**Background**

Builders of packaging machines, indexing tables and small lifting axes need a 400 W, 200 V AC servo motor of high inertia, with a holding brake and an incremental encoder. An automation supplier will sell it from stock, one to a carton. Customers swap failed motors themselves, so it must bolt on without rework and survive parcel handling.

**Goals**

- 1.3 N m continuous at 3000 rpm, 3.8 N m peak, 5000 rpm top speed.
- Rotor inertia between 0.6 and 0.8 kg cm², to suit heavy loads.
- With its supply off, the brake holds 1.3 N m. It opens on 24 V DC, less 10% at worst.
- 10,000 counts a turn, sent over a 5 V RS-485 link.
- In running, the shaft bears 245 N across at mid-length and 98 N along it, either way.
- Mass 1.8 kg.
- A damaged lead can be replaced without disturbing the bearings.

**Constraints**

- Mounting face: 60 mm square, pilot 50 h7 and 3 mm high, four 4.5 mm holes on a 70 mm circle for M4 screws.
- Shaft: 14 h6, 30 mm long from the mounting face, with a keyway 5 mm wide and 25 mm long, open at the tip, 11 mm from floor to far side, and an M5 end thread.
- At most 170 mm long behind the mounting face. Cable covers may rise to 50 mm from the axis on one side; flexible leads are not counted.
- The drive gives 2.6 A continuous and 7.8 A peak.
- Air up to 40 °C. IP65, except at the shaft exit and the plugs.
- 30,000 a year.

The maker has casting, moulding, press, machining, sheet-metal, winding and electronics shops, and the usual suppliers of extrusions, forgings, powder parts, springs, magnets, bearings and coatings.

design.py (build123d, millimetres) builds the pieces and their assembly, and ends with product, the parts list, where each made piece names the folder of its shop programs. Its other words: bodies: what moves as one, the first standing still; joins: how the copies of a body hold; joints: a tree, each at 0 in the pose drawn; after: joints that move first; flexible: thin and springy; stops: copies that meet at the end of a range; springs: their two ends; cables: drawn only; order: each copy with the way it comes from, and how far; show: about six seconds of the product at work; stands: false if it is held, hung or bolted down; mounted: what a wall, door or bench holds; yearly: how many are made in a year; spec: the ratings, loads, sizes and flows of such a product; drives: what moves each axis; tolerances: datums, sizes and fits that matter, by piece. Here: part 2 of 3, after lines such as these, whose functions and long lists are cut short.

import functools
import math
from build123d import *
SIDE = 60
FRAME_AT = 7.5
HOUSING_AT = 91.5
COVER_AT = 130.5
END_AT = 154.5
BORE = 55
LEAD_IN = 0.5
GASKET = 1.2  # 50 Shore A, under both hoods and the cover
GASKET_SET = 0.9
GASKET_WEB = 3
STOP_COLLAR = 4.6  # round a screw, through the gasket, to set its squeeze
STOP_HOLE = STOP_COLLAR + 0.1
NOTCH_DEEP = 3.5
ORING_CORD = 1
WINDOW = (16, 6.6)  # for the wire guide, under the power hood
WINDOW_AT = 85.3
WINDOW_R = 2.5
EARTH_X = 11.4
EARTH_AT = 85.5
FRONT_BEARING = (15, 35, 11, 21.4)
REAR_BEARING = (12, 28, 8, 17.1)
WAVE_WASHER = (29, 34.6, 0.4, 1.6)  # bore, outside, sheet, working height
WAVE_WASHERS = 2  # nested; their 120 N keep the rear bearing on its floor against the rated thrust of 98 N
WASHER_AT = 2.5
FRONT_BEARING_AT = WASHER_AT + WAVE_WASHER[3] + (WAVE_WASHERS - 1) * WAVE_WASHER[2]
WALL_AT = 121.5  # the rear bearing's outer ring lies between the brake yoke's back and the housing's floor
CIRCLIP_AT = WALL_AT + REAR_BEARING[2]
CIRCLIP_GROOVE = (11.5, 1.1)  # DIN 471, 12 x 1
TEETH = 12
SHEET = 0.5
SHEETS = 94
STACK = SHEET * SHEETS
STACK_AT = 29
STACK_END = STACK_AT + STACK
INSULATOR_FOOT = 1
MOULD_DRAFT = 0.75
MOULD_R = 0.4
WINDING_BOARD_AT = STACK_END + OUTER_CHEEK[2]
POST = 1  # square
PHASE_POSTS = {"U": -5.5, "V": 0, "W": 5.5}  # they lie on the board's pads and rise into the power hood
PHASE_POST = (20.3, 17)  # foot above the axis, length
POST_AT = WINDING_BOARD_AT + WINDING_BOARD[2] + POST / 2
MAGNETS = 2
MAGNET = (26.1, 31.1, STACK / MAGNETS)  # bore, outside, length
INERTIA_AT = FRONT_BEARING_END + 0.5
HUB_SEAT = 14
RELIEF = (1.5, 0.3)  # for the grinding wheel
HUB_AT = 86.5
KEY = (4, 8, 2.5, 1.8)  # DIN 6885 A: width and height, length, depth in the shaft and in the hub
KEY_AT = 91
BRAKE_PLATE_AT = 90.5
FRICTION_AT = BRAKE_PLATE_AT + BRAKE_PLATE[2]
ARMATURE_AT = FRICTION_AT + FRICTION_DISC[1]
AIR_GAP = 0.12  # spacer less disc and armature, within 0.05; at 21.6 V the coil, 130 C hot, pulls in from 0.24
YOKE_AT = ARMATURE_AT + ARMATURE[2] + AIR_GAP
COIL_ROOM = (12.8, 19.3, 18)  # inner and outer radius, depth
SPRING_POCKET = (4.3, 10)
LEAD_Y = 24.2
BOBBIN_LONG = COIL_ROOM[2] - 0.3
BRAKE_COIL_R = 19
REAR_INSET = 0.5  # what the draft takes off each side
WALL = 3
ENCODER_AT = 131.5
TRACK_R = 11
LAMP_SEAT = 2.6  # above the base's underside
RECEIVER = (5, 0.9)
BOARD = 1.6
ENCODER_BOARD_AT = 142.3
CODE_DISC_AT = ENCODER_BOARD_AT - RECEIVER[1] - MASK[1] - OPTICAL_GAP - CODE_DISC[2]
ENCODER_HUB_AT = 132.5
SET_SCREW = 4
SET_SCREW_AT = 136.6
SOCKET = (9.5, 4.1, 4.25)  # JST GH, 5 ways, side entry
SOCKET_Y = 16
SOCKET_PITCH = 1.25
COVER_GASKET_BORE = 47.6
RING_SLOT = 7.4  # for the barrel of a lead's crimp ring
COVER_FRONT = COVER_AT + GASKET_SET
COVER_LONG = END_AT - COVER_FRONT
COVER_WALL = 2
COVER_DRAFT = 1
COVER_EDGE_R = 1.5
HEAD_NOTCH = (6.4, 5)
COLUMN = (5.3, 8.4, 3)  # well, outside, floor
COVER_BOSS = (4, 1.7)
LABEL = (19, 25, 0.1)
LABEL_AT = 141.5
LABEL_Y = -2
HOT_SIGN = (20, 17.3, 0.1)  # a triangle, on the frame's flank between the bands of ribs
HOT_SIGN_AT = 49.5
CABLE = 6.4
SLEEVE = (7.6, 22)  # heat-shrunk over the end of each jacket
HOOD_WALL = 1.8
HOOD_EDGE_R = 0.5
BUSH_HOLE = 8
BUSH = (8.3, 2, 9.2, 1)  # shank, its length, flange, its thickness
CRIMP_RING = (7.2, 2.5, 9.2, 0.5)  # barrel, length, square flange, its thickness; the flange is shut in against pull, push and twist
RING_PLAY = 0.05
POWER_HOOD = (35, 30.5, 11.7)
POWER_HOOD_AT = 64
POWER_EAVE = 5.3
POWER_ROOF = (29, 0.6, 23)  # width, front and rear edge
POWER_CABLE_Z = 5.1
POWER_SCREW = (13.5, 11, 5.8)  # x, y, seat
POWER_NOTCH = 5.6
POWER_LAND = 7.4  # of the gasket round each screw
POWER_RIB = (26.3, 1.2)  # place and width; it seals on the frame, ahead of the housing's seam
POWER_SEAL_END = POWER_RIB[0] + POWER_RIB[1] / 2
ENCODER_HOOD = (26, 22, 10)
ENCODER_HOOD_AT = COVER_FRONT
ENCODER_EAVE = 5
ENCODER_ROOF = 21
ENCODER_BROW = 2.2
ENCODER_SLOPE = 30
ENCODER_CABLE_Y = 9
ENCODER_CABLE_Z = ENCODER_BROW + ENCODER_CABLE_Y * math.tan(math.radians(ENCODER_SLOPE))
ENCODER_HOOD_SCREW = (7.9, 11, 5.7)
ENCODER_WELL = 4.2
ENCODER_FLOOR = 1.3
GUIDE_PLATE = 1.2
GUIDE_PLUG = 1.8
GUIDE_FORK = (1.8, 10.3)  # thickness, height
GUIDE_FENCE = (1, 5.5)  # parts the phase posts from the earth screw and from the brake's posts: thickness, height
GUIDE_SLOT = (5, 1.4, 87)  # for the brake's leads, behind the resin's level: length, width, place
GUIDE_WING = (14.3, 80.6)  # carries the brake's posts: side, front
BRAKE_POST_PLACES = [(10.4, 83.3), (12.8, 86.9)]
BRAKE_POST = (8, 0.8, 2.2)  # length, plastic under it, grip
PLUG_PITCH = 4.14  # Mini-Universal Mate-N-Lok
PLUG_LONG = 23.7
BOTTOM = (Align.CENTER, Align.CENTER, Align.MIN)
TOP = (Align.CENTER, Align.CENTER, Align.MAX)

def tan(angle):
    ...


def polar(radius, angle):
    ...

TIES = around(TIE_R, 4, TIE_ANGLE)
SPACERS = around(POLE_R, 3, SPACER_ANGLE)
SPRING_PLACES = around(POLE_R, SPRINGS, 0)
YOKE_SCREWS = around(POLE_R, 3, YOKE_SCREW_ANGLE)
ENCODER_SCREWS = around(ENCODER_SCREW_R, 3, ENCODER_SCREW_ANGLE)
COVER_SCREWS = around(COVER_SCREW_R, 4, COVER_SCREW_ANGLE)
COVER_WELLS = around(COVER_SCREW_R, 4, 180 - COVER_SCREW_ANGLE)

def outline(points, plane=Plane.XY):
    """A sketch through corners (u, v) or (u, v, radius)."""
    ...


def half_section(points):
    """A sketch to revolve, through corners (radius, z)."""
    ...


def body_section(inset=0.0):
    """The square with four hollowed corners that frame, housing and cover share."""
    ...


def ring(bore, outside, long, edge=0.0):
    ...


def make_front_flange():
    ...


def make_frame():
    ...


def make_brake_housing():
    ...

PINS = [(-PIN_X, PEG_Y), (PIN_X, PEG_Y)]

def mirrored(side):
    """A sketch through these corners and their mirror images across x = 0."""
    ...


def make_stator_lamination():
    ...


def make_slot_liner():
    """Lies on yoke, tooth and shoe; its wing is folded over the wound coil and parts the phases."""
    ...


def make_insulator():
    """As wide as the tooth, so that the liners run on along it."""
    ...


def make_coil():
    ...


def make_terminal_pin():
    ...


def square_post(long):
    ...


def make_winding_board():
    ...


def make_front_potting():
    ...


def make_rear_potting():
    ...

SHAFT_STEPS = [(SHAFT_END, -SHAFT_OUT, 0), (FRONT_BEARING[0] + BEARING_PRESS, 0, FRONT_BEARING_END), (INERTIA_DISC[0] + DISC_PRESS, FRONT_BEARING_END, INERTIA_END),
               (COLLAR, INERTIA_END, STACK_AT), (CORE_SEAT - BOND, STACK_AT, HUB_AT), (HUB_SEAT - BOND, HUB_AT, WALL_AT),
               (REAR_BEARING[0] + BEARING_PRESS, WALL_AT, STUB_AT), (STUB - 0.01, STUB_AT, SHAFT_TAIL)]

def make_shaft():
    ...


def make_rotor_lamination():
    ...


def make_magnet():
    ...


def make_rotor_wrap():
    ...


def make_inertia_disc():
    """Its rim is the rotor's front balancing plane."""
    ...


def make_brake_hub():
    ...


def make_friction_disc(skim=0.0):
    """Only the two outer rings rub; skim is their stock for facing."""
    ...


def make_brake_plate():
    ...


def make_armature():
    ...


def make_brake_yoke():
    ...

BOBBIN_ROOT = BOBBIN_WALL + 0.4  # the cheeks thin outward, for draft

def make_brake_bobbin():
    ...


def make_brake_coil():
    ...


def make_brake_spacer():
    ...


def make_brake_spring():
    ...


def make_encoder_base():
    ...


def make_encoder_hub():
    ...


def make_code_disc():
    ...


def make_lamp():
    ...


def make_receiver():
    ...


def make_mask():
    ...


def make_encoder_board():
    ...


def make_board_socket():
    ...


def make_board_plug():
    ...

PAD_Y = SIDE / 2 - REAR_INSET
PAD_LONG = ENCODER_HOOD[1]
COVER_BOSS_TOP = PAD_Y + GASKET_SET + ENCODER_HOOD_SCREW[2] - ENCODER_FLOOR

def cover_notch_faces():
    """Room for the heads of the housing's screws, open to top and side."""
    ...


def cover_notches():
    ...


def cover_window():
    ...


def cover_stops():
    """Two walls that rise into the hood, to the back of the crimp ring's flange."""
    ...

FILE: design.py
def make_encoder_cover():
    well, column, floor = COLUMN
    with BuildPart() as cover:
        extrude(body_section(REAR_INSET), COVER_LONG, taper=COVER_DRAFT)
        fillet(cover.faces().sort_by(Axis.Z)[-1].edges(), COVER_EDGE_R - 0.5)
        # Level seat for the hood
        with Locations((0, PAD_Y, 0)):
            Box(ENCODER_HOOD[0], 1, PAD_LONG, align=(Align.CENTER, Align.MAX, Align.MIN))
        with BuildSketch() as room:
            add(body_section(REAR_INSET + COVER_WALL))
            with Locations(*COVER_SCREWS, *COVER_WELLS):
                Circle(column / 2, mode=Mode.SUBTRACT)
            fillet(room.vertices(), 1)
        core = extrude(amount=COVER_LONG - COVER_WALL, taper=COVER_DRAFT, mode=Mode.PRIVATE)
        add(core.fillet(MOULD_R, core.edges().group_by(Axis.Z)[-1]), mode=Mode.SUBTRACT)
        # Wells for the four screws, and four blind ones that keep the walls even
        for places, start in ((COVER_SCREWS, floor), (COVER_WELLS, HEAD_NOTCH[1] + COVER_WALL)):
            with Locations(*[(x, y, start) for x, y in places]):
                Cone(well / 2, well / 2 + (COVER_LONG - start) * tan(0.6), COVER_LONG - start, align=BOTTOM, mode=Mode.SUBTRACT)
        with Locations(*COVER_SCREWS):
            Cylinder(STOP_COLLAR / 2, GASKET_SET, align=TOP)
            Hole(2.9 / 2)
        add(cover_notches(), mode=Mode.SUBTRACT)
        add(cover_window(), mode=Mode.SUBTRACT)
        high, (x, y, _) = COVER_BOSS_TOP - PAD_Y, ENCODER_HOOD_SCREW
        with Locations(*[Location((side * x, COVER_BOSS_TOP, y), (90, 0, 0)) for side in (-1, 1)]):
            Cone(COVER_BOSS[0] / 2, COVER_BOSS[0] / 2 + high * tan(MOULD_DRAFT), high, align=BOTTOM)
            Cone(COVER_BOSS[1] / 2, COVER_BOSS[1] / 2 - 0.06, high + 0.7, align=BOTTOM, mode=Mode.SUBTRACT)
        add(cover_stops())
    return cover.part


def make_cover_gasket():
    with BuildPart() as gasket:
        with BuildSketch():
            add(body_section(REAR_INSET))
            Circle(COVER_GASKET_BORE / 2, mode=Mode.SUBTRACT)
            add(cover_notch_faces(), mode=Mode.SUBTRACT)
            with Locations(*COVER_SCREWS):
                Circle(STOP_HOLE / 2, mode=Mode.SUBTRACT)
        extrude(amount=GASKET)
    return gasket.part


def make_label():
    with BuildPart() as label:
        with BuildSketch():
            RectangleRounded(*LABEL[:2], 1)
        extrude(amount=LABEL[2])
    return label.part


def make_hot_sign():
    wide, high, thick = HOT_SIGN
    with BuildPart() as sign:
        extrude(outline([(-wide / 2, -high / 2, 1), (wide / 2, -high / 2, 1), (0, high / 2, 1)]), thick)
    return sign.part


def hood_body(across, along, inset=0.0):
    """What lies inside a hood's front view (x, z) and its side view (y, z), less a wall of inset; the underside stays open."""
    views = []
    for points, plane in ((across, Plane.XZ), (along, Plane.YZ)):
        with BuildSketch() as view:
            add(outline([(points[0][0], -2 * HOOD_WALL), *points, (points[-1][0], -2 * HOOD_WALL)]))
            if inset:
                offset(amount=-inset, kind=Kind.INTERSECTION)
            Rectangle(SIDE * 2, SIDE, align=(Align.CENTER, Align.MIN), mode=Mode.INTERSECT)
        views.append(plane * view.sketch)
    with BuildPart() as body:
        extrude(views[0], SIDE, both=True)
        extrude(views[1], SIDE, both=True, mode=Mode.INTERSECT)
        fillet(body.edges().filter_by(lambda e: e.center().Z > 0.01), HOOD_EDGE_R)
    return body.part


def hood_front(wide, eave, roof, high):
    lean = eave * tan(1.5)
    return [(-wide / 2, -0.5), (lean - wide / 2, eave), (-roof / 2, high), (roof / 2, high), (wide / 2 - lean, eave), (wide / 2, -0.5)]


POWER_VIEWS = (hood_front(POWER_HOOD[0], POWER_EAVE, POWER_ROOF[0], POWER_HOOD[2]),
               [(0, -0.5), (POWER_ROOF[1], POWER_HOOD[2]), (POWER_ROOF[2], POWER_HOOD[2]), (POWER_HOOD[1] - 0.15, POWER_EAVE + 1), (POWER_HOOD[1], -0.5)])
ENCODER_VIEWS = (hood_front(ENCODER_HOOD[0], ENCODER_EAVE, ENCODER_ROOF, ENCODER_HOOD[2]),
                 [(-0.05, -0.5), (0, ENCODER_BROW), ((ENCODER_HOOD[2] - ENCODER_BROW) / tan(ENCODER_SLOPE), ENCODER_HOOD[2]), (ENCODER_HOOD[1] - 0.3, ENCODER_HOOD[2]), (ENCODER_HOOD[1], -0.5)])
# Where each lead leaves its hood: z points out, from the outer face
POWER_EXIT = Location((0, POWER_ROOF[1] / 2, POWER_CABLE_Z), (90, 0, 0))
ENCODER_EXIT = Location((0, ENCODER_CABLE_Y, ENCODER_CABLE_Z), (ENCODER_SLOPE, 0, 0))
RING_BACK = HOOD_WALL + BUSH[3] + CRIMP_RING[3]  # from there to the back of the crimp ring's flange


def outward_slots(x, y, z, wide):
    """Two slots that run from the screws at -x and x out to the sides."""
    with BuildSketch(Plane.XY.offset(z)) as slots:
        with Locations((-x - 4, y), (x + 4, y)):
            SlotCenterToCenter(8, wide)
    return slots.sketch.faces()


def power_hood_relief():
    """Behind its rib the hood only touches the gasket, so that the screws stand in the middle of the seal."""
    with BuildPart() as relief:
        with Locations((0, POWER_SEAL_END, 0)):
            Box(POWER_HOOD[0], POWER_HOOD[1] - POWER_SEAL_END, GASKET - GASKET_SET, align=(Align.CENTER, Align.MIN, Align.MIN))
    return relief.part


def make_power_hood():
    x, y, seat = POWER_SCREW
    with BuildPart() as room:
        add(hood_body(*POWER_VIEWS, HOOD_WALL))
        for z, wide in ((0, POWER_LAND), (seat - HOOD_WALL, POWER_NOTCH + 3)):
            for slot in outward_slots(x, y, z, wide):
                extrude(slot, POWER_HOOD[2], taper=-COVER_DRAFT, mode=Mode.SUBTRACT)
        with BuildSketch():
            with Locations((0, POWER_RIB[0])):
                Rectangle(POWER_HOOD[0], POWER_RIB[1])
        extrude(amount=POWER_HOOD[2], taper=-MOULD_DRAFT, mode=Mode.SUBTRACT)
    with BuildPart() as hood:
        add(hood_body(*POWER_VIEWS))
        add(room.part, mode=Mode.SUBTRACT)
        add(power_hood_relief(), mode=Mode.SUBTRACT)
        for slot in outward_slots(x, y, seat, POWER_NOTCH):
            extrude(slot, POWER_HOOD[2], taper=-COVER_DRAFT, mode=Mode.SUBTRACT)
        with Locations((-x, y), (x, y)):
            Cylinder(STOP_COLLAR / 2, GASKET_SET, align=TOP)
            Cylinder(2.8 / 2, GASKET_SET, align=TOP, mode=Mode.SUBTRACT)
            Cone(2.8 / 2, 2.8 / 2 + seat * tan(MOULD_DRAFT), seat, align=BOTTOM, mode=Mode.SUBTRACT)
        with Locations(POWER_EXIT):
            Cylinder(BUSH_HOLE / 2, 3 * HOOD_WALL, mode=Mode.SUBTRACT)
    return hood.part


def make_encoder_hood():
    x, y, seat = ENCODER_HOOD_SCREW
    boss = 2 * x - CRIMP_RING[2] - 0.3
    with BuildPart() as room:
        add(hood_body(*ENCODER_VIEWS, HOOD_WALL))
        # The flat sides of the two screw bosses keep the crimp ring from turning
        with BuildSketch(Plane.XY.offset(seat - ENCODER_FLOOR)):
            with Locations((-x - 2, y), (x + 2, y)):
                RectangleRounded(boss + 4, boss, HOOD_EDGE_R)
        extrude(amount=ENCODER_HOOD[2], taper=-MOULD_DRAFT, mode=Mode.SUBTRACT)
    with BuildPart() as hood:
        add(hood_body(*ENCODER_VIEWS))
        add(room.part, mode=Mode.SUBTRACT)
        with Locations((-x, y, seat), (x, y, seat)):
            Cone(ENCODER_WELL / 2, ENCODER_WELL / 2 + 0.1, seat, align=BOTTOM, mode=Mode.SUBTRACT)
            Hole(2.3 / 2)
        with Locations(ENCODER_EXIT):
            Cylinder(BUSH_HOLE / 2, 2.2 * HOOD_WALL, mode=Mode.SUBTRACT)
    return hood.part


def hood_gasket_rim(hood, opening_end):
    wide, long, _ = hood
    with BuildSketch() as rim:
        with Locations((0, long / 2)):
            RectangleRounded(wide, long, HOOD_EDGE_R)
        with Locations((0, (GASKET_WEB + opening_end) / 2)):
            RectangleRounded(wide - 2 * GASKET_WEB, opening_end - GASKET_WEB, 1, mode=Mode.SUBTRACT)
    return rim.sketch


def make_power_gasket():
    x, y, _ = POWER_SCREW
    with BuildPart() as gasket:
        with BuildSketch():
            add(hood_gasket_rim(POWER_HOOD, POWER_RIB[0] - GASKET_WEB / 2))
            with Locations((1 - x, y), (x - 1, y)):
                RectangleRounded(3 * GASKET_WEB, STOP_HOLE + 2 * GASKET_WEB, GASKET_WEB)
            with Locations((-x, y), (x, y)):
                Circle(STOP_HOLE / 2, mode=Mode.SUBTRACT)
        extrude(amount=GASKET)
    return gasket.part


def make_encoder_gasket():
    with BuildPart() as gasket:
        extrude(hood_gasket_rim(ENCODER_HOOD, ENCODER_HOOD[1] - GASKET_WEB), GASKET)
    return gasket.part


def make_cable_bush():
    shank, long, flange, thick = BUSH
    with BuildPart() as bush:
        revolve(half_section([(CABLE / 2, -thick), (flange / 2, -thick), (flange / 2, 0), (shank / 2, 0), (shank / 2, long, 0.4), (CABLE / 2, long)]))
    return bush.part


def make_crimp_ring():
    barrel, long, flange, thick = CRIMP_RING
    with BuildPart() as sleeve:
        with BuildSketch(Plane.XY.offset(long)):
            RectangleRounded(flange, flange, thick)
        extrude(amount=-thick)
        Cylinder(barrel / 2, long, align=BOTTOM)
        Hole(CABLE / 2)
    return sleeve.part


# The wire guide is built with z up from the frame's top, and y from the window's middle
GUIDE_WIDE = WINDOW[0] - 0.2
GUIDE_FRONT = POWER_HOOD_AT + GASKET_WEB + RING_PLAY - WINDOW_AT
GUIDE_REAR = WINDOW[1] / 2 - 0.1
FORK_Y = POWER_HOOD_AT + POWER_ROOF[1] / 2 + RING_BACK + RING_PLAY - WINDOW_AT
GUIDE_POSTS = [(-x, POST_AT - WINDOW_AT) for x in PHASE_POSTS.values()]
BRAKE_POSTS = [(x, place - WINDOW_AT) for x, place in BRAKE_POST_PLACES]


def make_wire_guide():
    """Plugs the frame's window for the pour, carries the posts, and backs the power lead's crimp ring."""
    (fork, fork_high), (fence, fence_high), (slot_long, slot_wide, slot_at) = GUIDE_FORK, GUIDE_FENCE, GUIDE_SLOT
    side, wing, wing_y, slot_y, (post, foot, grip) = GUIDE_WIDE / 2, GUIDE_WING[0], GUIDE_WING[1] - WINDOW_AT, slot_at - WINDOW_AT, BRAKE_POST
    with BuildPart() as guide:
        extrude(outline([(x, y, MOULD_R) for x, y in ((-side, GUIDE_FRONT), (side, GUIDE_FRONT), (side, wing_y), (wing, wing_y), (wing, GUIDE_REAR), (-side, GUIDE_REAR))]), GUIDE_PLATE)
        with BuildSketch():
            RectangleRounded(GUIDE_WIDE, 2 * GUIDE_REAR, WINDOW_R)
        extrude(amount=-GUIDE_PLUG, taper=MOULD_DRAFT)
        # Fork and both fences; the fences slope up to it as gussets
        with BuildSketch(Plane.XY.offset(GUIDE_PLATE)):
            with Locations((0, FORK_Y)):
                Rectangle(GUIDE_WIDE, GUIDE_REAR - MOULD_R - FORK_Y, align=(Align.CENTER, Align.MIN))
            with Locations((0, FORK_Y + fork)):
                Rectangle(GUIDE_WIDE - 2 * fence, GUIDE_REAR - FORK_Y, align=(Align.CENTER, Align.MIN), mode=Mode.SUBTRACT)
            with Locations((side, slot_y + 1)):
                Rectangle(4 * fence, 4, mode=Mode.SUBTRACT)  # lets the brake's leads out to their posts
        extrude(amount=fork_high - GUIDE_PLATE, taper=0.5)
        rise, rear = fork_high - fence_high, FORK_Y + fork
        extrude(outline([(rear - 0.2, fork_high), (rear + rise, fence_high), (GUIDE_REAR, fence_high), (GUIDE_REAR, fork_high)], Plane.YZ), GUIDE_WIDE, both=True, mode=Mode.SUBTRACT)
        extrude(outline([(FORK_Y, fork_high), (FORK_Y, fork_high - 2 * LEAD_IN), (FORK_Y + LEAD_IN, fork_high)], Plane.YZ), GUIDE_WIDE, both=True, mode=Mode.SUBTRACT)
        axis, half = GASKET_SET + POWER_CABLE_Z, RING_SLOT / 2
        with BuildSketch(Plane.XZ.offset(-FORK_Y)):
            with Locations((0, axis)):
                Circle(half)
            add(mirrored([(half, axis), (half + 0.2, fork_high)]))
        extrude(amount=-fork, mode=Mode.SUBTRACT)
        with Locations(*BRAKE_POSTS):
            Cylinder(POST / 2 + 0.95, foot + grip, align=BOTTOM)
            with Locations((0, 0, foot)):
                Box(POST - 0.02, POST - 0.02, post, align=BOTTOM, mode=Mode.SUBTRACT)
        with BuildSketch():
            with Locations(*GUIDE_POSTS):
                Rectangle(POST - 0.02, POST - 0.02)
            with Locations((0, slot_y)):
                SlotOverall(slot_long, slot_wide)
        extrude(amount=GUIDE_PLUG, both=True, mode=Mode.SUBTRACT)
    return guide.part


# ---------------------------------------------------------------- Standard parts


def cap_screw(long):
    """ISO 4762, M3."""
    with BuildPart() as screw:
        revolve(half_section([(0, -long), (1.15, -long), (1.5, 0.35 - long), (1.5, 0), (2.75, 0), (2.75, 2.7), (2.5, 3), (0, 3)]))
        with BuildSketch(Plane.XY.offset(3)):
            RegularPolygon(1.25, 6, major_radius=False)
        extrude(amount=-1.65, mode=Mode.SUBTRACT)
    return screw.part


def pan_screw(d, long, point=0.12):
    """ISO 7045, or a pan-head tapping screw with its longer point."""
    head, high = {2: (3.8, 1.66), 2.5: (5, 2.1), 3: (5.6, 2.4)}[d]
    with BuildPart() as screw:
        revolve(half_section([(0, -long), (d / 2 - min(point, 0.4) * d, -long), (d / 2, point * d - long), (d / 2, 0), (head / 2, 0), (head / 2, high, 0.55 * high), (0, high)]))
        with Locations((0, 0, high)):
            for turn in (0, 90):
                Box(0.5 * head, 0.2 * d, 0.55 * high, rotation=(0, 0, turn), align=TOP, mode=Mode.SUBTRACT)
    return screw.part


def set_screw(long):
    """ISO 4026, M3."""
    with BuildPart() as screw:
        revolve(half_section([(0, -long), (1.15, -long), (1.5, 0.35 - long), (1.5, 0), (0, 0)]))
        with BuildSketch():
            RegularPolygon(0.75, 6, major_radius=False)
        extrude(amount=-1.55, mode=Mode.SUBTRACT)
    return screw.part


def inner_ring(bore, outside, wide, shoulder):
    return ring(bore, shoulder, wide, edge=0.3)


def outer_ring(bore, outside, wide, shoulder):
    """With balls and shields."""
    with BuildPart() as outer:
        r, race = shoulder / 2 + 0.1, outside / 2 - 0.16 * (outside - bore)
        revolve(half_section([(r, 0.3), (race, 0.3), (race, 0), (outside / 2, 0, 0.4), (outside / 2, wide, 0.4), (race, wide), (race, wide - 0.3), (r, wide - 0.3)]))
    return outer.part


def make_circlip():
    thick, lug, band, hole, wide, gap, inner = 1, 3.3, 1.8, 1.7, 3.4, 3.3, CIRCLIP_GROOVE[0] / 2
    across = (gap + wide) / 2
    with BuildPart() as clip:
        with BuildSketch() as flat:
            with Locations((0, 0.2 * band)):
                Circle(inner + 0.8 * band)
            with Locations((-across, -0.6 * inner), (across, -0.6 * inner)):
                Rectangle(wide, inner + lug, align=(Align.CENTER, Align.MAX))
            Circle(inner + lug, mode=Mode.INTERSECT)
            Circle(inner, mode=Mode.SUBTRACT)
            Rectangle(gap, inner + 2 * lug, align=(Align.CENTER, Align.MAX), mode=Mode.SUBTRACT)
            fillet(flat.vertices(), 0.15 * band)
            with Locations(*[(side * across, -math.sqrt((inner + lug - hole) ** 2 - across**2)) for side in (-1, 1)]):
                Circle(hole / 2, mode=Mode.SUBTRACT)
        extrude(amount=thick)
    return clip.part


def make_wave_washer():
    bore, outside, sheet, high = WAVE_WASHER
    wave = (high - sheet) / 2
    rims = [Edge.make_spline([(*polar(d / 2, a), wave + polar(wave, 3 * a)[0]) for a in range(0, 360, 10)], periodic=True) for d in (bore, outside)]
    with BuildPart() as washer:
        extrude(Face.make_surface_from_curves(*rims), amount=sheet, dir=(0, 0, 1))
    return washer.part


def make_o_ring():
    with BuildPart() as o_ring:
        Torus((BORE + ORING_CORD) / 2, ORING_CORD / 2)
    return o_ring.part


def make_key():
    with BuildPart() as key:
        with BuildSketch():
            SlotOverall(KEY[1], KEY[0])
        extrude(amount=KEY[0])
        chamfer(key.faces().sort_by(Axis.Z)[0].edges() + key.faces().sort_by(Axis.Z)[-1].edges(), 0.2)
    return key.part


TAG = (3.2, 5.5, 0.3, 4.5, 7.5, 3)  # hole, ring, sheet, from the screw to the bend, tail, its width
TAG_TURN = -75
TAG_BEND = Location((TAG[3], 0, TAG[2] / 2), (0, -90, 0))
LOCK_WASHER = (3.2, 6, 0.4)  # DIN 6798 A; its teeth cut through the anodising


def make_lock_washer():
    with BuildPart() as washer:
        add(ring(*LOCK_WASHER))
        with PolarLocations(LOCK_WASHER[1] / 2, 9):
            Box(1.4, 0.3, LOCK_WASHER[2], align=BOTTOM, mode=Mode.SUBTRACT)
    return washer.part


def make_earth_tag():
    hole, outside, sheet, bend, tail, wide = TAG
    with BuildPart() as tag:
        Cylinder(outside / 2, sheet, align=BOTTOM)
        Box(bend, wide, sheet, align=(Align.MIN, Align.CENTER, Align.MIN))
        with Locations(TAG_BEND):
            Cylinder(sheet / 2, wide, rotation=(90, 0, 0))
            Box(tail - wide / 2, wide, sheet, align=(Align.MIN, Align.CENTER, Align.CENTER))
            with Locations((tail - wide / 2, 0, 0)):
                Cylinder(wide / 2, sheet)
                Cylinder(0.7, sheet, mode=Mode.SUBTRACT)
        Hole(hole / 2)
    return tag.part


def plug_ways(columns, rows):
    """(y, z) of each contact of a plug that lies on its side."""
    return [((c - (columns - 1) / 2) * PLUG_PITCH, 0.75 + (r + 0.5) * PLUG_PITCH) for r in range(rows) for c in range(columns)]


def plug(columns, rows):
    """Free-hanging plug housing; the wires enter at x = 0, and the keyed silos point to -x."""
    wide, high = columns * PLUG_PITCH + 1.5, rows * PLUG_PITCH + 1.5
    with BuildPart() as housing:
        Box(PLUG_LONG - 10, wide, high, align=(Align.MAX, Align.CENTER, Align.MIN))
        with BuildSketch(Plane.YZ) as silos:
            with Locations(*plug_ways(columns, rows)):
                Rectangle(PLUG_PITCH - 0.6, PLUG_PITCH - 0.6)
            chamfer(silos.faces().sort_by(Axis.X)[0].vertices().group_by(Axis.Y)[-1], 0.9)
        extrude(amount=-PLUG_LONG)
        with BuildSketch(Plane.YZ.offset(-PLUG_LONG)):
            with Locations(*plug_ways(columns, rows)):
                Circle(1.1)
        extrude(amount=9, mode=Mode.SUBTRACT)
        latch = [(-7, high), (-7, high + 1.5), (-2, high + 2.5), (-2, high + 3.5), (-20, high + 2.5), (-21, high + 1.5), (-19, high + 0.5), (-18, high + 0.5), (-18, high + 1.5), (-9, high + 1.5), (-9, high)]
        extrude(outline(latch, Plane.XZ), 1.5, both=True)
    return housing.part


# ---------------------------------------------------------------- Assembly

MOTOR = Plane((0, 0, SIDE / 2), x_dir=(-1, 0, 0), z_dir=(0, 1, 0)).location
POWER_HOOD_PLACE = Location((0, POWER_HOOD_AT, SIDE + GASKET_SET))
ENCODER_HOOD_PLACE = Location((0, ENCODER_HOOD_AT, SIDE - REAR_INSET + GASKET_SET))
EXITS = [POWER_HOOD_PLACE * POWER_EXIT, ENCODER_HOOD_PLACE * ENCODER_EXIT]
TAG_PLACE = Location((-EARTH_X, EARTH_AT, SIDE + LOCK_WASHER[2]), (0, 0, TAG_TURN))
GUIDE_PLACE = Location((0, WINDOW_AT, SIDE))
PLUG_PLACES = {"Power": Location((-212, -4, 0)), "Brake": Location((-212, -17, 0)), "Encoder": Location((-162, 18, 0))}
BOARD_TOP = ENCODER_BOARD_AT + BOARD
BOBBIN_AT = YOKE_AT + COIL_ROOM[2] - BOBBIN_LONG
ORING_IN = 0.42  # from the joint face to the middle of the squeezed ring
TOOTH_ANGLES = [360 / TEETH * k for k in range(TEETH)]


def at(distance, place=(0, 0), turn=0, over=False):
    """On the motor's axis, or at place beside it; over turns the piece to face the front."""
    return MOTOR * Location((*place, distance), (0, 0, turn)) * Rot(0, 180 * over, 0)


if __name__ == "__main__":
    stator_lamination, rotor_lamination = make_stator_lamination(), make_rotor_lamination()
    insulator, slot_liner, coil, terminal_pin, magnet = make_insulator(), make_slot_liner(), make_coil(), make_terminal_pin(), make_magnet()
    brake_spacer, brake_spring, o_ring, cable_bush, crimp_ring = make_brake_spacer(), make_brake_spring(), make_o_ring(), make_cable_bush(), make_crimp_ring()
    flange_screw, housing_screw, yoke_screw = cap_screw(10), cap_screw(45), cap_screw(8)
    plate_screw, encoder_screw, cover_screw, hood_screw = (pan_screw(2.5, long) for long in (14, 18, 8, 10))
    tapping_screw, wave_washer = pan_screw(2, 6.5, point=0.8), make_wave_washer()
    phase_post, brake_post = square_post(PHASE_POST[1]), square_post(BRAKE_POST[0])
    label_x = PAD_Y - (LABEL_AT - COVER_FRONT) * tan(COVER_DRAFT)

    assembly = Compound(children=[
        at(FRAME_AT) * make_frame(),  # Frame-1
        at(0) * make_front_flange(),  # Front flange-1
        at(HOUSING_AT) * make_brake_housing(),  # Brake housing-1
        at(COVER_FRONT) * make_encoder_cover(),  # Encoder cover-1
        at(COVER_AT) * make_cover_gasket(),  # Cover gasket-1
        Plane((label_x, LABEL_AT, SIDE / 2 + LABEL_Y), x_dir=(-tan(COVER_DRAFT), 1, 0), z_dir=(1, tan(COVER_DRAFT), 0)).location * make_label(),  # Label-1
        Plane((SIDE / 2, HOT_SIGN_AT, SIDE / 2), x_dir=(0, 1, 0), z_dir=(1, 0, 0)).location * make_hot_sign(),  # Hot-surface sign-1
        *[at(distance) * o_ring for distance in (FRAME_AT + ORING_IN, HOUSING_AT - ORING_IN)],  # O-ring
        *[at(NOTCH_DEEP, place, over=True) * flange_screw for place in TIES],  # Flange screw
        *[at(COVER_AT, place) * housing_screw for place in TIES],  # Housing screw
        *[at(COVER_FRONT + COLUMN[2], place) * cover_screw for place in COVER_SCREWS],  # Cover screw
        *[at(STACK_AT + SHEET * k, turn=angle) * stator_lamination for angle in TOOTH_ANGLES for k in range(SHEETS)],  # Stator lamination
        *[at(end, turn=angle, over=end == STACK_AT) * insulator for angle in TOOTH_ANGLES for end in (STACK_AT, STACK_END)],  # Insulator
        *[at(STACK_AT + STACK / 2, turn=angle, over=over) * slot_liner for angle in TOOTH_ANGLES for over in (False, True)],  # Slot liner
        *[at(STACK_AT + STACK / 2, turn=angle) * coil for angle in TOOTH_ANGLES],  # Stator coil
        *[at(STACK_END + INSULATOR_FOOT, turn=angle) * Pos(place) * terminal_pin for angle in TOOTH_ANGLES for place in PINS],  # Terminal pin
        at(WINDING_BOARD_AT) * make_winding_board(),  # Winding board-1
        at(STACK_AT, over=True) * make_front_potting(),  # Front potting-1
        at(STACK_END) * make_rear_potting(),  # Rear potting-1
        at(0) * make_shaft(),  # Shaft-1
        *[at(STACK_AT + SHEET * k) * rotor_lamination for k in range(SHEETS)],  # Rotor lamination
        *[at(STACK_AT + MAGNET[2] * k) * magnet for k in range(MAGNETS)],  # Rotor magnet
        at(STACK_AT) * make_rotor_wrap(),  # Rotor wrap-1
        at(KEY_AT, (0, HUB_SEAT / 2 - KEY[2])) * Rot(-90, 0, 90) * make_key(),  # Key-1
        at(INERTIA_AT) * make_inertia_disc(),  # Inertia disc-1
        at(FRONT_BEARING_AT) * inner_ring(*FRONT_BEARING),  # Front bearing inner ring-1
        at(FRONT_BEARING_AT) * outer_ring(*FRONT_BEARING),  # Front bearing outer ring-1
        *[at(WASHER_AT + WAVE_WASHER[2] * k) * wave_washer for k in range(WAVE_WASHERS)],  # Wave washer
        at(WALL_AT) * inner_ring(*REAR_BEARING),  # Rear bearing inner ring-1
        at(WALL_AT) * outer_ring(*REAR_BEARING),  # Rear bearing outer ring-1
        at(CIRCLIP_AT) * make_circlip(),  # Circlip-1
        at(HUB_AT, turn=90) * make_brake_hub(),  # Brake hub-1
        at(BRAKE_PLATE_AT) * make_brake_plate(),  # Brake plate-1
        at(FRICTION_AT) * make_friction_disc(),  # Friction disc-1
        at(ARMATURE_AT) * make_armature(),  # Armature-1
        at(YOKE_AT) * make_brake_yoke(),  # Brake yoke-1
        at(BOBBIN_AT) * make_brake_bobbin(),  # Brake bobbin-1
        at(BOBBIN_AT + BOBBIN_ROOT) * make_brake_coil(),  # Brake coil-1
        *[at(FRICTION_AT, place) * brake_spacer for place in SPACERS],  # Brake spacer
        *[at(YOKE_AT - AIR_GAP, place) * brake_spring for place in SPRING_PLACES],  # Brake spring
        *[at(BRAKE_PLATE_AT, place, over=True) * plate_screw for place in SPACERS],  # Plate screw
        *[at(WALL_AT + WALL, place) * yoke_screw for place in YOKE_SCREWS],  # Yoke screw
        at(ENCODER_AT) * make_encoder_base(),  # Encoder base-1
        at(ENCODER_AT + LAMP_SEAT, (TRACK_R, 0)) * make_lamp(),  # Encoder lamp-1
        at(ENCODER_HUB_AT) * make_encoder_hub(),  # Encoder hub-1
        at(CODE_DISC_AT) * make_code_disc(),  # Code disc-1
        at(SET_SCREW_AT, (0, SHAFT_STEPS[-1][0] / 2 + SET_SCREW)) * Rot(-90, 0, 0) * set_screw(SET_SCREW),  # Hub screw-1
        at(ENCODER_BOARD_AT) * make_encoder_board(),  # Encoder board-1
        at(ENCODER_BOARD_AT, (TRACK_R, 0)) * make_receiver(),  # Receiver-1
        at(ENCODER_BOARD_AT - RECEIVER[1], (TRACK_R, 0)) * make_mask(),  # Mask-1
        at(BOARD_TOP, (0, SOCKET_Y)) * make_board_socket(),  # Board socket-1
        at(BOARD_TOP, (0, SOCKET_Y)) * make_board_plug(),  # Board plug-1
        *[at(BOARD_TOP, place) * encoder_screw for place in ENCODER_SCREWS],  # Encoder screw
        GUIDE_PLACE * make_wire_guide(),  # Wire guide-1
        *[GUIDE_PLACE * Pos(x, y, PHASE_POST[0] - SIDE / 2) * phase_post for x, y in GUIDE_POSTS],  # Phase post
        *[GUIDE_PLACE * Pos(x, y, BRAKE_POST[1]) * brake_post for x, y in BRAKE_POSTS],  # Brake post
        Pos(-EARTH_X, EARTH_AT, SIDE) * make_lock_washer(),  # Earth washer-1
        TAG_PLACE * make_earth_tag(),  # Earth tag-1
        TAG_PLACE * Pos(0, 0, TAG[2]) * pan_screw(3, 5),  # Earth screw-1
        POWER_HOOD_PLACE * Pos(0, 0, -GASKET_SET) * make_power_gasket(),  # Power hood gasket-1
        POWER_HOOD_PLACE * make_power_hood(),  # Power hood-1
        *[POWER_HOOD_PLACE * Pos(side * POWER_SCREW[0], *POWER_SCREW[1:]) * hood_screw for side in (-1, 1)],  # Power hood screw
        ENCODER_HOOD_PLACE * Pos(0, 0, -GASKET_SET) * make_encoder_gasket(),  # Encoder hood gasket-1
        ENCODER_HOOD_PLACE * make_encoder_hood(),  # Encoder hood-1
        *[ENCODER_HOOD_PLACE * Pos(side * ENCODER_HOOD_SCREW[0], *ENCODER_HOOD_SCREW[1:]) * tapping_screw for side in (-1, 1)],  # Encoder hood screw
        *[place * Pos(0, 0, -HOOD_WALL) * cable_bush for place in EXITS],  # Cable bush
        *[place * Pos(0, 0, -HOOD_WALL - BUSH[3] - CRIMP_RING[1]) * crimp_ring for place in EXITS],  # Crimp ring
        PLUG_PLACES["Power"] * plug(2, 2),  # Power plug-1
        PLUG_PLACES["Brake"] * plug(2, 1),  # Brake plug-1
        PLUG_PLACES["Encoder"] * plug(3, 2),  # Encoder plug-1
    ])


# ---------------------------------------------------------------- Cables

AHEAD, BEHIND, UP, DOWN, LEFT, RIGHT = [0, -1, 0], [0, 1, 0], [0, 0, 1], [0, 0, -1], [-1, 0, 0], [1, 0, 0]
PHASE_WIRE, BRAKE_WIRE, SIGNAL_WIRE = 1.6, 1, 0.8  # 20, 24 and 28 AWG, in ETFE for 150 C


def spot(place, x=0.0, y=0.0, z=0.0):
    return list((place * Pos(x, y, z)).position)


def cable(d, finish, *points):
    return {"d": d, "finish": finish, "through": [["frame", list(place), list(way)] for place, way in points]}


def lead_end(x, y):
    """The straight end of a jacket, which lies on its sleeve."""
    return [([x - long, y, SLEEVE[0] / 2], LEFT) for long in (0, SLEEVE[1])]


JACKET_END = -HOOD_WALL - BUSH[3] - CRIMP_RING[1] - 0.5
ENCODER_WAY = [0, *polar(1, 90 + ENCODER_SLOPE)]
POWER_LEAD = [(spot(EXITS[0], z=JACKET_END), AHEAD), (spot(EXITS[0], z=1), AHEAD), ([-8.5, 47.5, 66.6], [-0.62, -0.78, 0.06]), ([-25, 31, 66.6], [-0.82, -0.55, -0.16]),
              ([-46, 21.7, 59.4], [-0.86, -0.3, -0.4]), ([-71.3, 14.2, 46.2], [-0.9, -0.22, -0.36]), ([-92.5, 9.4, 42.5], [-0.97, -0.2, -0.12]),
              ([-128, 0, 22], [-0.68, -0.2, -0.7]), *lead_end(-165, -8)]

ENCODER_LEAD = [(spot(EXITS[1], z=JACKET_END), ENCODER_WAY), (spot(EXITS[1], z=0.5), ENCODER_WAY), ([-8.5, 122, 78], [-0.6, -0.8, 0]), ([-25, 104.4, 73.2], [-0.66, -0.68, -0.33]),
                ([-41.5, 85.5, 57.6], [-0.45, -0.58, -0.68]), ([-54, 58, 18], [-0.4, -0.7, -0.6]), ([-77, 25.5, CABLE / 2 + 0.3], [-0.68, -0.72, -0.04]), ([-98, 16, CABLE / 2], LEFT), *lead_end(-120, 17)]


def core(lead, aside, above):
    """The way of one core inside its lead's jacket."""
    frames = [Plane(place, x_dir=Vector(UP).cross(Vector(way)), z_dir=way).location for place, way in lead]
    return [(spot(frame, aside, above), way) for frame, (_, way) in zip(frames, lead)]


def contact(name, columns, rows, way):
    return spot(PLUG_PLACES[name], 0, *plug_ways(columns, rows)[way]), LEFT


def phase_wire(way, finish):
    post = spot(GUIDE_PLACE, GUIDE_POSTS[way][0], GUIDE_POSTS[way][1] - POST / 2, sum(PHASE_POST) - SIDE / 2 - PHASE_WIRE / 2)
    return cable(PHASE_WIRE, finish, (post, AHEAD), *core(POWER_LEAD, 1.7 * (1 - way), -0.8), contact("Power", 2, 2, way))


def brake_wire(way):
    (x, y), z = BRAKE_POST_PLACES[way], SIDE + BRAKE_POST[0]
    return cable(BRAKE_WIRE, "yellow plastic", ([x, y - POST / 2, z], [0.7 * (way - 1), -1, 0]), ([x - 3.8, 78.8, z], [-0.7, -0.7, 0]),
                 *core(POWER_LEAD, 0.5 + way, 1.6 - 0.6 * way), contact("Brake", 2, 1, way))


def coil_lead(way):
    """From the brake coil through the notches of yoke, armature and plate, up through the wire guide, and across to its post."""
    side, z, bend, rise, (x, y) = 2 * way - 1, SIDE / 2 + LEAD_Y, 3.5 * BRAKE_WIRE, GUIDE_SLOT[2], BRAKE_POST_PLACES[way]
    top = SIDE + 5.3 - 1.2 * way
    end = [([x - POST / 2, y, top], RIGHT)] if way else [([x - 3.6, rise, top], RIGHT), ([x, y + POST / 2, top], [0.1, -1, 0])]
    return cable(BRAKE_WIRE, "yellow plastic", ([1.2 * side, YOKE_AT + 8, SIDE / 2 + BRAKE_COIL_R], UP), ([1.5 * side, YOKE_AT + 2, z], AHEAD), ([1.5 * side, rise + bend, z], AHEAD),
                 ([1.5 * side, rise, z + bend], UP), ([1.5 * side, rise, top - bend], UP), ([1.5 * side + bend, rise, top], RIGHT), *end)


def earth_wire():
    eye = spot(TAG_PLACE * TAG_BEND, TAG[4] - TAG[5] / 2)
    return cable(PHASE_WIRE, "green plastic", (eye, [0.78, -0.6, 0.18]), *core(POWER_LEAD, -1, 1.3), contact("Power", 2, 2, 3))


def signal_wire(pin, finish, way):
    """From a pin of the board's socket to a way of the plug, with a hairpin of slack that lets the cover lift clear."""
    x, y, z = spot(at(BOARD_TOP + SOCKET[2] / 2, (SOCKET_PITCH * (3 - pin), SOCKET_Y + SOCKET[1] - 0.3)))
    bend, back, low = 3.1 * SIGNAL_WIRE, END_AT - COVER_WALL - 0.6, SIDE / 2
    slack = [([x, y + bend, z + bend], BEHIND), ([x, y + 2 * bend, z], DOWN), ([x, back - 2 * bend, low], DOWN), ([x, back - bend, low - bend], BEHIND),
             ([x, back, low], UP), ([x, back, z], UP), ([x, y + bend, z + 5.5], [0, -0.7, 0.7])]
    return cable(SIGNAL_WIRE, finish, ([x, y, z], UP), *slack, *core(ENCODER_LEAD, 0.9 * (pin - 3), 0), contact("Encoder", 3, 2, way - 1))


# Supplies, all from the drive's cabinet:
#   200 V three-phase from the servo drive, which fuses and limits it, 2.6 A rated, 7.8 A peak: power plug (U red, V white, W black), front lead, phase posts, winding board, 12 coils in star
#   Earth: power plug (green), front lead, earth tag on the frame
#   24 V DC, 0.36 A, through the drive's brake relay, which the emergency stop cuts: brake plug (yellow pair), front lead, brake posts, brake coil
#   5 V DC, 0.1 A, 0 V, RS-485 pair and shield to the drive's encoder input: encoder plug, rear lead, encoder board
# Each lead is made up and tested on the bench, with its hood, bush, ring and plugs; the front one is soldered to the posts and the tag, the rear one plugged in
CABLES = [
    cable(CABLE, "black PVC", *POWER_LEAD), cable(CABLE, "black PVC", *ENCODER_LEAD),  # jackets for 105 C
    *[cable(SLEEVE[0], "black rubber", *lead[-2:]) for lead in (POWER_LEAD, ENCODER_LEAD)],
    phase_wire(0, "red plastic"), phase_wire(1, "white plastic"), phase_wire(2, "black plastic"), earth_wire(), brake_wire(0), brake_wire(1), coil_lead(0), coil_lead(1),
    signal_wire(1, "white plastic", 4), signal_wire(2, "black plastic", 5), signal_wire(3, "light blue plastic", 2), signal_wire(4, "purple plastic", 3),
    signal_wire(5, "grey plastic", 6),  # the shield's braid as its drain wire
]


# ---------------------------------------------------------------- Joins and order


def copies(name, count, first=0):
    return [f"{name}-{first + k + 1}" for k in range(count)]


def put(names, way=BEHIND, travel=20):
    return {"put": [names] if isinstance(names, str) else names, "from": list(way), "travel": travel}


def group(name, first, *steps):
    return {"group": name, "steps": [{"put": [first] if isinstance(first, str) else first}, *steps]}


def in_place(name, how):
    return {"put": [name], "in_place": how}


def direction(angle):
    """In the product, the way that lies at this angle round the motor's axis."""
    x, y = polar(1, angle)
    return [-x, 0, y]


def tooth_copies(k):
    return copies("Stator lamination", SHEETS, k * SHEETS), copies("Insulator", 2, 2 * k), copies("Slot liner", 2, 2 * k), copies("Terminal pin", 2, 2 * k), f"Stator coil-{k + 1}"


def interlocks(sheets):
    return [[a, b, "press"] for a, b in zip(sheets, sheets[1:])]


def stack(name, sheets):
    """The die stacks the sheets as it blanks them, and gives them out as one piece."""
    return group(name, sheets[0], *[put(sheet, travel=2) for sheet in sheets[1:]])


def tooth_joins(k):
    sheets, insulators, liners, pins, winding = tooth_copies(k)
    neighbour = tooth_copies((k + 1) % TEETH)[0]
    return [*interlocks(sheets), [sheets[SHEETS // 2], neighbour[SHEETS // 2], "weld"],
            *[[name, winding, "glue"] for name in insulators + liners], [insulators[0], sheets[0], "glue"], [insulators[1], sheets[-1], "glue"],  # by the potting, which runs through the slots
            [winding, "Front potting-1", "glue"], [winding, "Rear potting-1", "glue"],
            *[join for pin in pins for join in ([pin, insulators[1], "press"], [pin, winding, "solder"], [pin, "Winding board-1", "solder"], [pin, "Rear potting-1", "glue"])]]


def tooth_groups(k):
    sheets, insulators, liners, pins, winding = tooth_copies(k)
    return [stack(f"stack {k + 1}", sheets),
            group(f"tooth {k + 1}", f"@stack {k + 1}", put(insulators[0], AHEAD, 5), put(insulators[1], travel=5), put(pins, travel=8),
                  put(liners[0], direction(TOOTH_ANGLES[k]), 10), put(liners[1], direction(TOOTH_ANGLES[k] + 180), 10), in_place(winding, "wound"))]


def thickness(bore, outside, long, band):
    """The tolerance of a ring's rear face from its front face."""
    middle = (bore + outside) / 4
    return {"datums": [[middle, 0, 0]], "features": [{"at": [middle, 0, long], "place": band}]}


CORE_SHEETS, MAGNET_RINGS, POSTS = copies("Rotor lamination", SHEETS), copies("Rotor magnet", MAGNETS), copies("Phase post", 3) + copies("Brake post", 2)
RING_SHEETS = SHEETS // MAGNETS
FRONT_RINGS, REAR_RINGS = [[f"{end} bearing inner ring-1", f"{end} bearing outer ring-1"] for end in ("Front", "Rear")]
# Screws that take removable thread locker, and the piece that each goes into
LOCKED = [("Flange screw", 4, "Frame-1"), ("Housing screw", 4, "Frame-1"), ("Plate screw", 3, "Brake yoke-1"), ("Yoke screw", 3, "Brake yoke-1"),
          ("Encoder screw", 3, "Brake housing-1"), ("Hub screw", 1, "Encoder hub-1")]
BLACK = "#33373b plastic"

product = {
    "name": "400 W AC servo motor with holding brake",
    "yearly": 30000,
    "pieces": {
        "Frame": {"folder": "frame", "material": "aluminium 6063-T6", "finish": "anodised aluminium"},
        "Front flange": {"folder": "front_flange", "material": "aluminium A380", "finish": "aluminium"},
        "Brake housing": {"folder": "brake_housing", "material": "aluminium A380", "finish": "#a4a5a3 cast aluminium"},
        "Encoder cover": {"folder": "encoder_cover", "material": "PBT-GF30 V0", "finish": BLACK},
        "Cover gasket": {"folder": "cover_gasket", "material": "rubber NBR", "finish": "black rubber"},
        "Label": {"folder": "label", "material": "PET", "finish": "white plastic"},
        "Stator lamination": {"folder": "stator_lamination", "material": "electrical steel M400-50A", "finish": "steel"},
        "Insulator": {"folder": "insulator", "material": "PBT-GF30 V0", "finish": "#e6e0cf plastic"},
        "Winding board": {"folder": "winding_board", "material": "FR4", "finish": "green"},
        "Shaft": {"folder": "shaft", "material": "steel C45", "finish": "ground steel"},
        "Rotor lamination": {"folder": "rotor_lamination", "material": "electrical steel M400-50A", "finish": "steel"},
        "Inertia disc": {"folder": "inertia_disc", "material": "free-cutting steel 11SMnPb30", "finish": "blackened steel"},
        "Brake hub": {"folder": "brake_hub", "material": "sintered steel", "finish": "steel"},
        "Brake plate": {"folder": "brake_plate", "material": "steel DC01", "finish": "zinc steel"},
        "Friction disc": {"folder": "friction_disc", "material": "bakelite", "finish": "#4a3526 plastic"},  # resin-bonded brake lining with a static friction of 0.4 or more
        "Armature": {"folder": "armature", "material": "steel DC01", "finish": "zinc steel"},
        "Brake yoke": {"folder": "brake_yoke", "material": "sintered steel", "finish": "blackened steel"},  # soft magnetic iron
        "Brake bobbin": {"folder": "brake_bobbin", "material": "PBT-GF30 V0", "finish": "#e6e0cf plastic"},
        "Brake spacer": {"folder": "brake_spacer", "material": "cold-heading steel C10C", "finish": "zinc steel"},
        "Brake spring": {"folder": "brake_spring", "material": "spring steel", "finish": "spring steel"},
        "Encoder base": {"folder": "encoder_base", "material": "PPS-GF40", "finish": "black plastic"},
        "Encoder hub": {"folder": "encoder_hub", "material": "aluminium 6061-T6", "finish": "aluminium"},
        "Encoder board": {"folder": "encoder_board", "material": "FR4", "finish": "green"},
        "Wire guide": {"folder": "wire_guide", "material": "PBT-GF30 V0", "finish": "#e6e0cf plastic"},
        "Power hood": {"folder": "power_hood", "material": "PBT-GF30 V0", "finish": BLACK},
        "Power hood gasket": {"folder": "power_gasket", "material": "rubber NBR", "finish": "#b9924e rubber"},
        "Encoder hood": {"folder": "encoder_hood", "material": "PBT-GF30 V0", "finish": BLACK},
        "Encoder hood gasket": {"folder": "encoder_gasket", "material": "rubber NBR", "finish": "#b9924e rubber"},
        "Cable bush": {"folder": "cable_bush", "material": "rubber NBR", "finish": "black rubber"},
        # Wire, film, tape and resin are bought as stock; the maker winds, cuts, creases and pours them, and each is drawn as it then lies
        "Stator coil": {"bought": "enamelled copper wire 0.56 mm, class F, 52 turns, 0.44 ohm", "material": "copper", "finish": "copper", "grams": 14},
        "Slot liner": {"bought": "aramid-polyester slot insulation NMN, class F, 0.2 x 51, on the reel", "material": "aramid paper, PET", "finish": "white plastic", "grams": 0.24},
        "Brake coil": {"bought": "enamelled copper wire 0.212 mm, class F, 1335 turns, 67 ohm, brake coil 24 V 8.6 W", "material": "copper", "finish": "copper", "grams": 43},
        "Terminal pin": {"bought": "knurled terminal pin 1 x 8, tinned brass", "material": "brass", "finish": "tinned", "grams": 0.05},
        "Phase post": {"bought": "square terminal post 1 x 1 x 17, tinned brass", "material": "brass", "finish": "tinned", "grams": 0.14},
        "Brake post": {"bought": "square terminal post 1 x 1 x 8, tinned brass", "material": "brass", "finish": "tinned", "grams": 0.07},
        "Front potting": {"bought": "filled epoxy potting resin, class F, 5 ml", "material": "epoxy resin", "finish": "#7a5a2c plastic", "grams": 8},
        "Rear potting": {"bought": "filled epoxy potting resin, class F, 8 ml", "material": "epoxy resin", "finish": "#7a5a2c plastic", "grams": 13},
        "Rotor magnet": {"bought": "neodymium ring magnet N38SH, radially oriented, 8 poles, 31.1 x 26.1 x 23.5", "material": "neodymium", "finish": "nickel", "grams": 39.7},
        "Rotor wrap": {"bought": "resin-impregnated glass-fibre banding tape", "material": "glass fibre", "finish": "#cfc58f plastic", "grams": 1.3},
        "Front bearing inner ring": {"bought": "BEARING 6202"},
        "Front bearing outer ring": {"bought": "BEARING 6202"},
        "Rear bearing inner ring": {"bought": "BEARING 6001"},
        "Rear bearing outer ring": {"bought": "BEARING 6001"},
        "Circlip": {"bought": "shaft circlip DIN 471 12 x 1, groove 11.5 x 1.1", "material": "spring steel", "finish": "blackened spring steel", "grams": 0.5, "flexible": True},
        "Wave washer": {"bought": "wave spring washer for bearing 6202, 34.6 x 29 x 0.4, 60 N", "material": "spring steel", "finish": "bright steel", "grams": 0.88, "flexible": True},
        "Key": {"bought": "parallel key DIN6885 A 4 x 4 x 8, steel C45", "material": "steel C45", "finish": "bright steel", "grams": 0.9},
        "O-ring": {"bought": "ORING 55x1"},
        "Flange screw": {"bought": "ISO4762 M3x10", "finish": "blackened steel"},
        "Housing screw": {"bought": "ISO4762 M3x45", "finish": "blackened steel"},
        "Yoke screw": {"bought": "ISO4762 M3x8", "finish": "blackened steel"},
        "Plate screw": {"bought": "ISO7045 M2.5x14"},
        "Encoder screw": {"bought": "ISO7045 M2.5x18"},
        "Cover screw": {"bought": "ISO7045 M2.5x8", "finish": "blackened steel"},
        "Hub screw": {"bought": "ISO4026 M3x4", "finish": "blackened steel"},
        "Earth screw": {"bought": "ISO7045 M3x5"},
        "Power hood screw": {"bought": "ISO7045 M2.5x10", "finish": "blackened steel"},
        "Encoder hood screw": {"bought": "TAPPING 2x6.5", "finish": "blackened steel"},
        "Earth washer": {"bought": "serrated lock washer M3, DIN 6798 A, 3.2 x 6 x 0.4", "material": "spring steel", "finish": "zinc steel", "grams": 0.06},
        "Earth tag": {"bought": "solder tag M3, tail bent up 90 deg", "material": "brass, tinned", "finish": "tinned", "grams": 0.1},
        "Crimp ring": {"bought": "cable crimp ring with square flange, 6.4 x 9.2 x 2.5, strain relief clamp", "material": "brass", "finish": "tinned", "grams": 0.3},
        "Code disc": {"bought": "glass encoder code disc 26 x 10 x 1, 2500 lines, index and 8-pole tracks", "material": "glass", "finish": "clear", "grams": 1.1},
        "Mask": {"bought": "glass encoder reticle 4 x 4 x 0.5", "material": "glass", "finish": "clear", "grams": 0.02},
        "Receiver": {"bought": "encoder photodiode array chip, ABZ and UVW, 3.3 V, optoQFN 5 x 5", "material": "epoxy", "finish": "black plastic", "grams": 0.06},
        "Encoder lamp": {"bought": "infrared point-source encoder LED 850 nm, TO-46 with collimating lens, 20 mA", "material": "steel, glass", "finish": "nickel", "grams": 0.3},
        "Board socket": {"bought": "JST GH socket SM05B-GHS-TB, 5 ways", "material": "PA9T", "finish": "#e6e0cf plastic", "grams": 0.2},
        "Board plug": {"bought": "JST GH plug GHR-05V-S, 5 ways, with contacts", "material": "PBT", "finish": "white plastic", "grams": 0.1},
        "Power plug": {"bought": "Mini-Universal Mate-N-Lok plug 172167-1, 4 pins, 600 V 9 A", "material": "PA66", "finish": "#ece8da plastic", "grams": 2.5},
        "Brake plug": {"bought": "Mini-Universal Mate-N-Lok plug 172165-1, 2 pins, 600 V 9 A", "material": "PA66", "finish": "#ece8da plastic", "grams": 1.4},
        "Encoder plug": {"bought": "Mini-Universal Mate-N-Lok plug 172168-1, 6 ways", "material": "PA66", "finish": "#ece8da plastic", "grams": 3.4},
        "Hot-surface sign": {"bought": "self-adhesive hot-surface warning sign ISO 7010 W017, triangle 20 mm, polyester", "material": "PET", "finish": "yellow plastic", "grams": 0.02},
    },
    "bodies": {
        "frame": ["Frame-1"],
        "rotor": ["Shaft-1", *CORE_SHEETS, *MAGNET_RINGS, "Rotor wrap-1", "Key-1", "Inertia disc-1", "Brake hub-1", "Friction disc-1",
                  FRONT_RINGS[0], REAR_RINGS[0], "Circlip-1", "Encoder hub-1", "Code disc-1", "Hub screw-1"],
        "armature": ["Armature-1"],
    },
    "joins": [
        *[join for k in range(TEETH) for join in tooth_joins(k)],
        ["Front potting-1", "Frame-1", "glue"], ["Rear potting-1", "Frame-1", "glue"],
        *interlocks(CORE_SHEETS),
        *[[sheet, "Shaft-1", "glue"] for sheet in CORE_SHEETS[math.ceil(RELIEF[0] / SHEET):]],  # retaining compound, from the shaft's relief on; the tabs carry the torque
        # Elastic silicone adhesive for 200 C, addition-cured at 150 C, bonds each ring to every sheet between its chamfers; it gives as the core swells and shrinks in the ring
        *[[name, sheet, "glue"] for k, name in enumerate(MAGNET_RINGS) for sheet in copies("Rotor lamination", RING_SHEETS, k * RING_SHEETS)[1:-1]],
        *[[name, "Rotor wrap-1", "glue"] for name in MAGNET_RINGS],
        ["Brake hub-1", "Shaft-1", "glue"],  # retaining compound; the key carries the torque
        ["Inertia disc-1", "Shaft-1", "press"], [FRONT_RINGS[0], "Shaft-1", "press"], [REAR_RINGS[0], "Shaft-1", "press"],
        *[[name, tapped, "glue"] for screw, count, tapped in LOCKED for name in copies(screw, count)],
        ["Brake coil-1", "Brake bobbin-1", "glue"], ["Brake bobbin-1", "Brake yoke-1", "glue"],
        ["Code disc-1", "Encoder hub-1", "glue"], ["Mask-1", "Receiver-1", "glue"], ["Encoder lamp-1", "Encoder base-1", "glue"],
        *[[name, "Encoder board-1", "solder"] for name in ("Receiver-1", "Encoder lamp-1", "Board socket-1")],
        ["Board plug-1", "Board socket-1", "press"],  # it latches in its socket
        *[[post, "Wire guide-1", "press"] for post in POSTS], *[[post, "Winding board-1", "solder"] for post in POSTS[:3]],
        ["Wire guide-1", "Frame-1", "glue"], ["Label-1", "Encoder cover-1", "glue"], ["Hot-surface sign-1", "Frame-1", "glue"],
        ["Cable bush-1", "Power hood-1", "press"], ["Cable bush-2", "Encoder hood-1", "press"],
    ],
    "joints": [
        {"name": "shaft", "type": "hinge", "on": "frame", "moves": "rotor", "at": spot(at(WALL_AT)), "axis": BEHIND, "after": {"brake": AIR_GAP}},
        {"name": "brake", "type": "slide", "on": "frame", "moves": "armature", "at": spot(at(ARMATURE_AT)), "axis": BEHIND, "range": [0, AIR_GAP]},
    ],
    "stops": [{"joint": "brake", "at": 0, "between": ["Armature-1", "Friction disc-1"]}, {"joint": "brake", "at": AIR_GAP, "between": ["Armature-1", "Brake yoke-1"]}],
    "springs": [{"copy": f"Brake spring-{k + 1}", "from": ["armature", spot(at(YOKE_AT - AIR_GAP, place))], "to": ["frame", spot(at(YOKE_AT + SPRING_POCKET[1], place))]} for k, place in enumerate(SPRING_PLACES)],
    "drives": [{"joint": "shaft", "by": ["Stator coil-1", "Rotor magnet-1"], "rated": 1.3, "peak": 3.8, "speed": 30000, "brake": True}],  # 5000 rpm
    "cables": CABLES,
    "order": [
        *[step for k in range(TEETH) for step in tooth_groups(k)],
        # The ring is closed on a mandrel, which sizes it, and welded
        group("stator", "@tooth 1", *[put(f"@tooth {k + 1}", travel=70) for k in range(1, TEETH)], put("Winding board-1", travel=5)),
        stack("core", CORE_SHEETS),
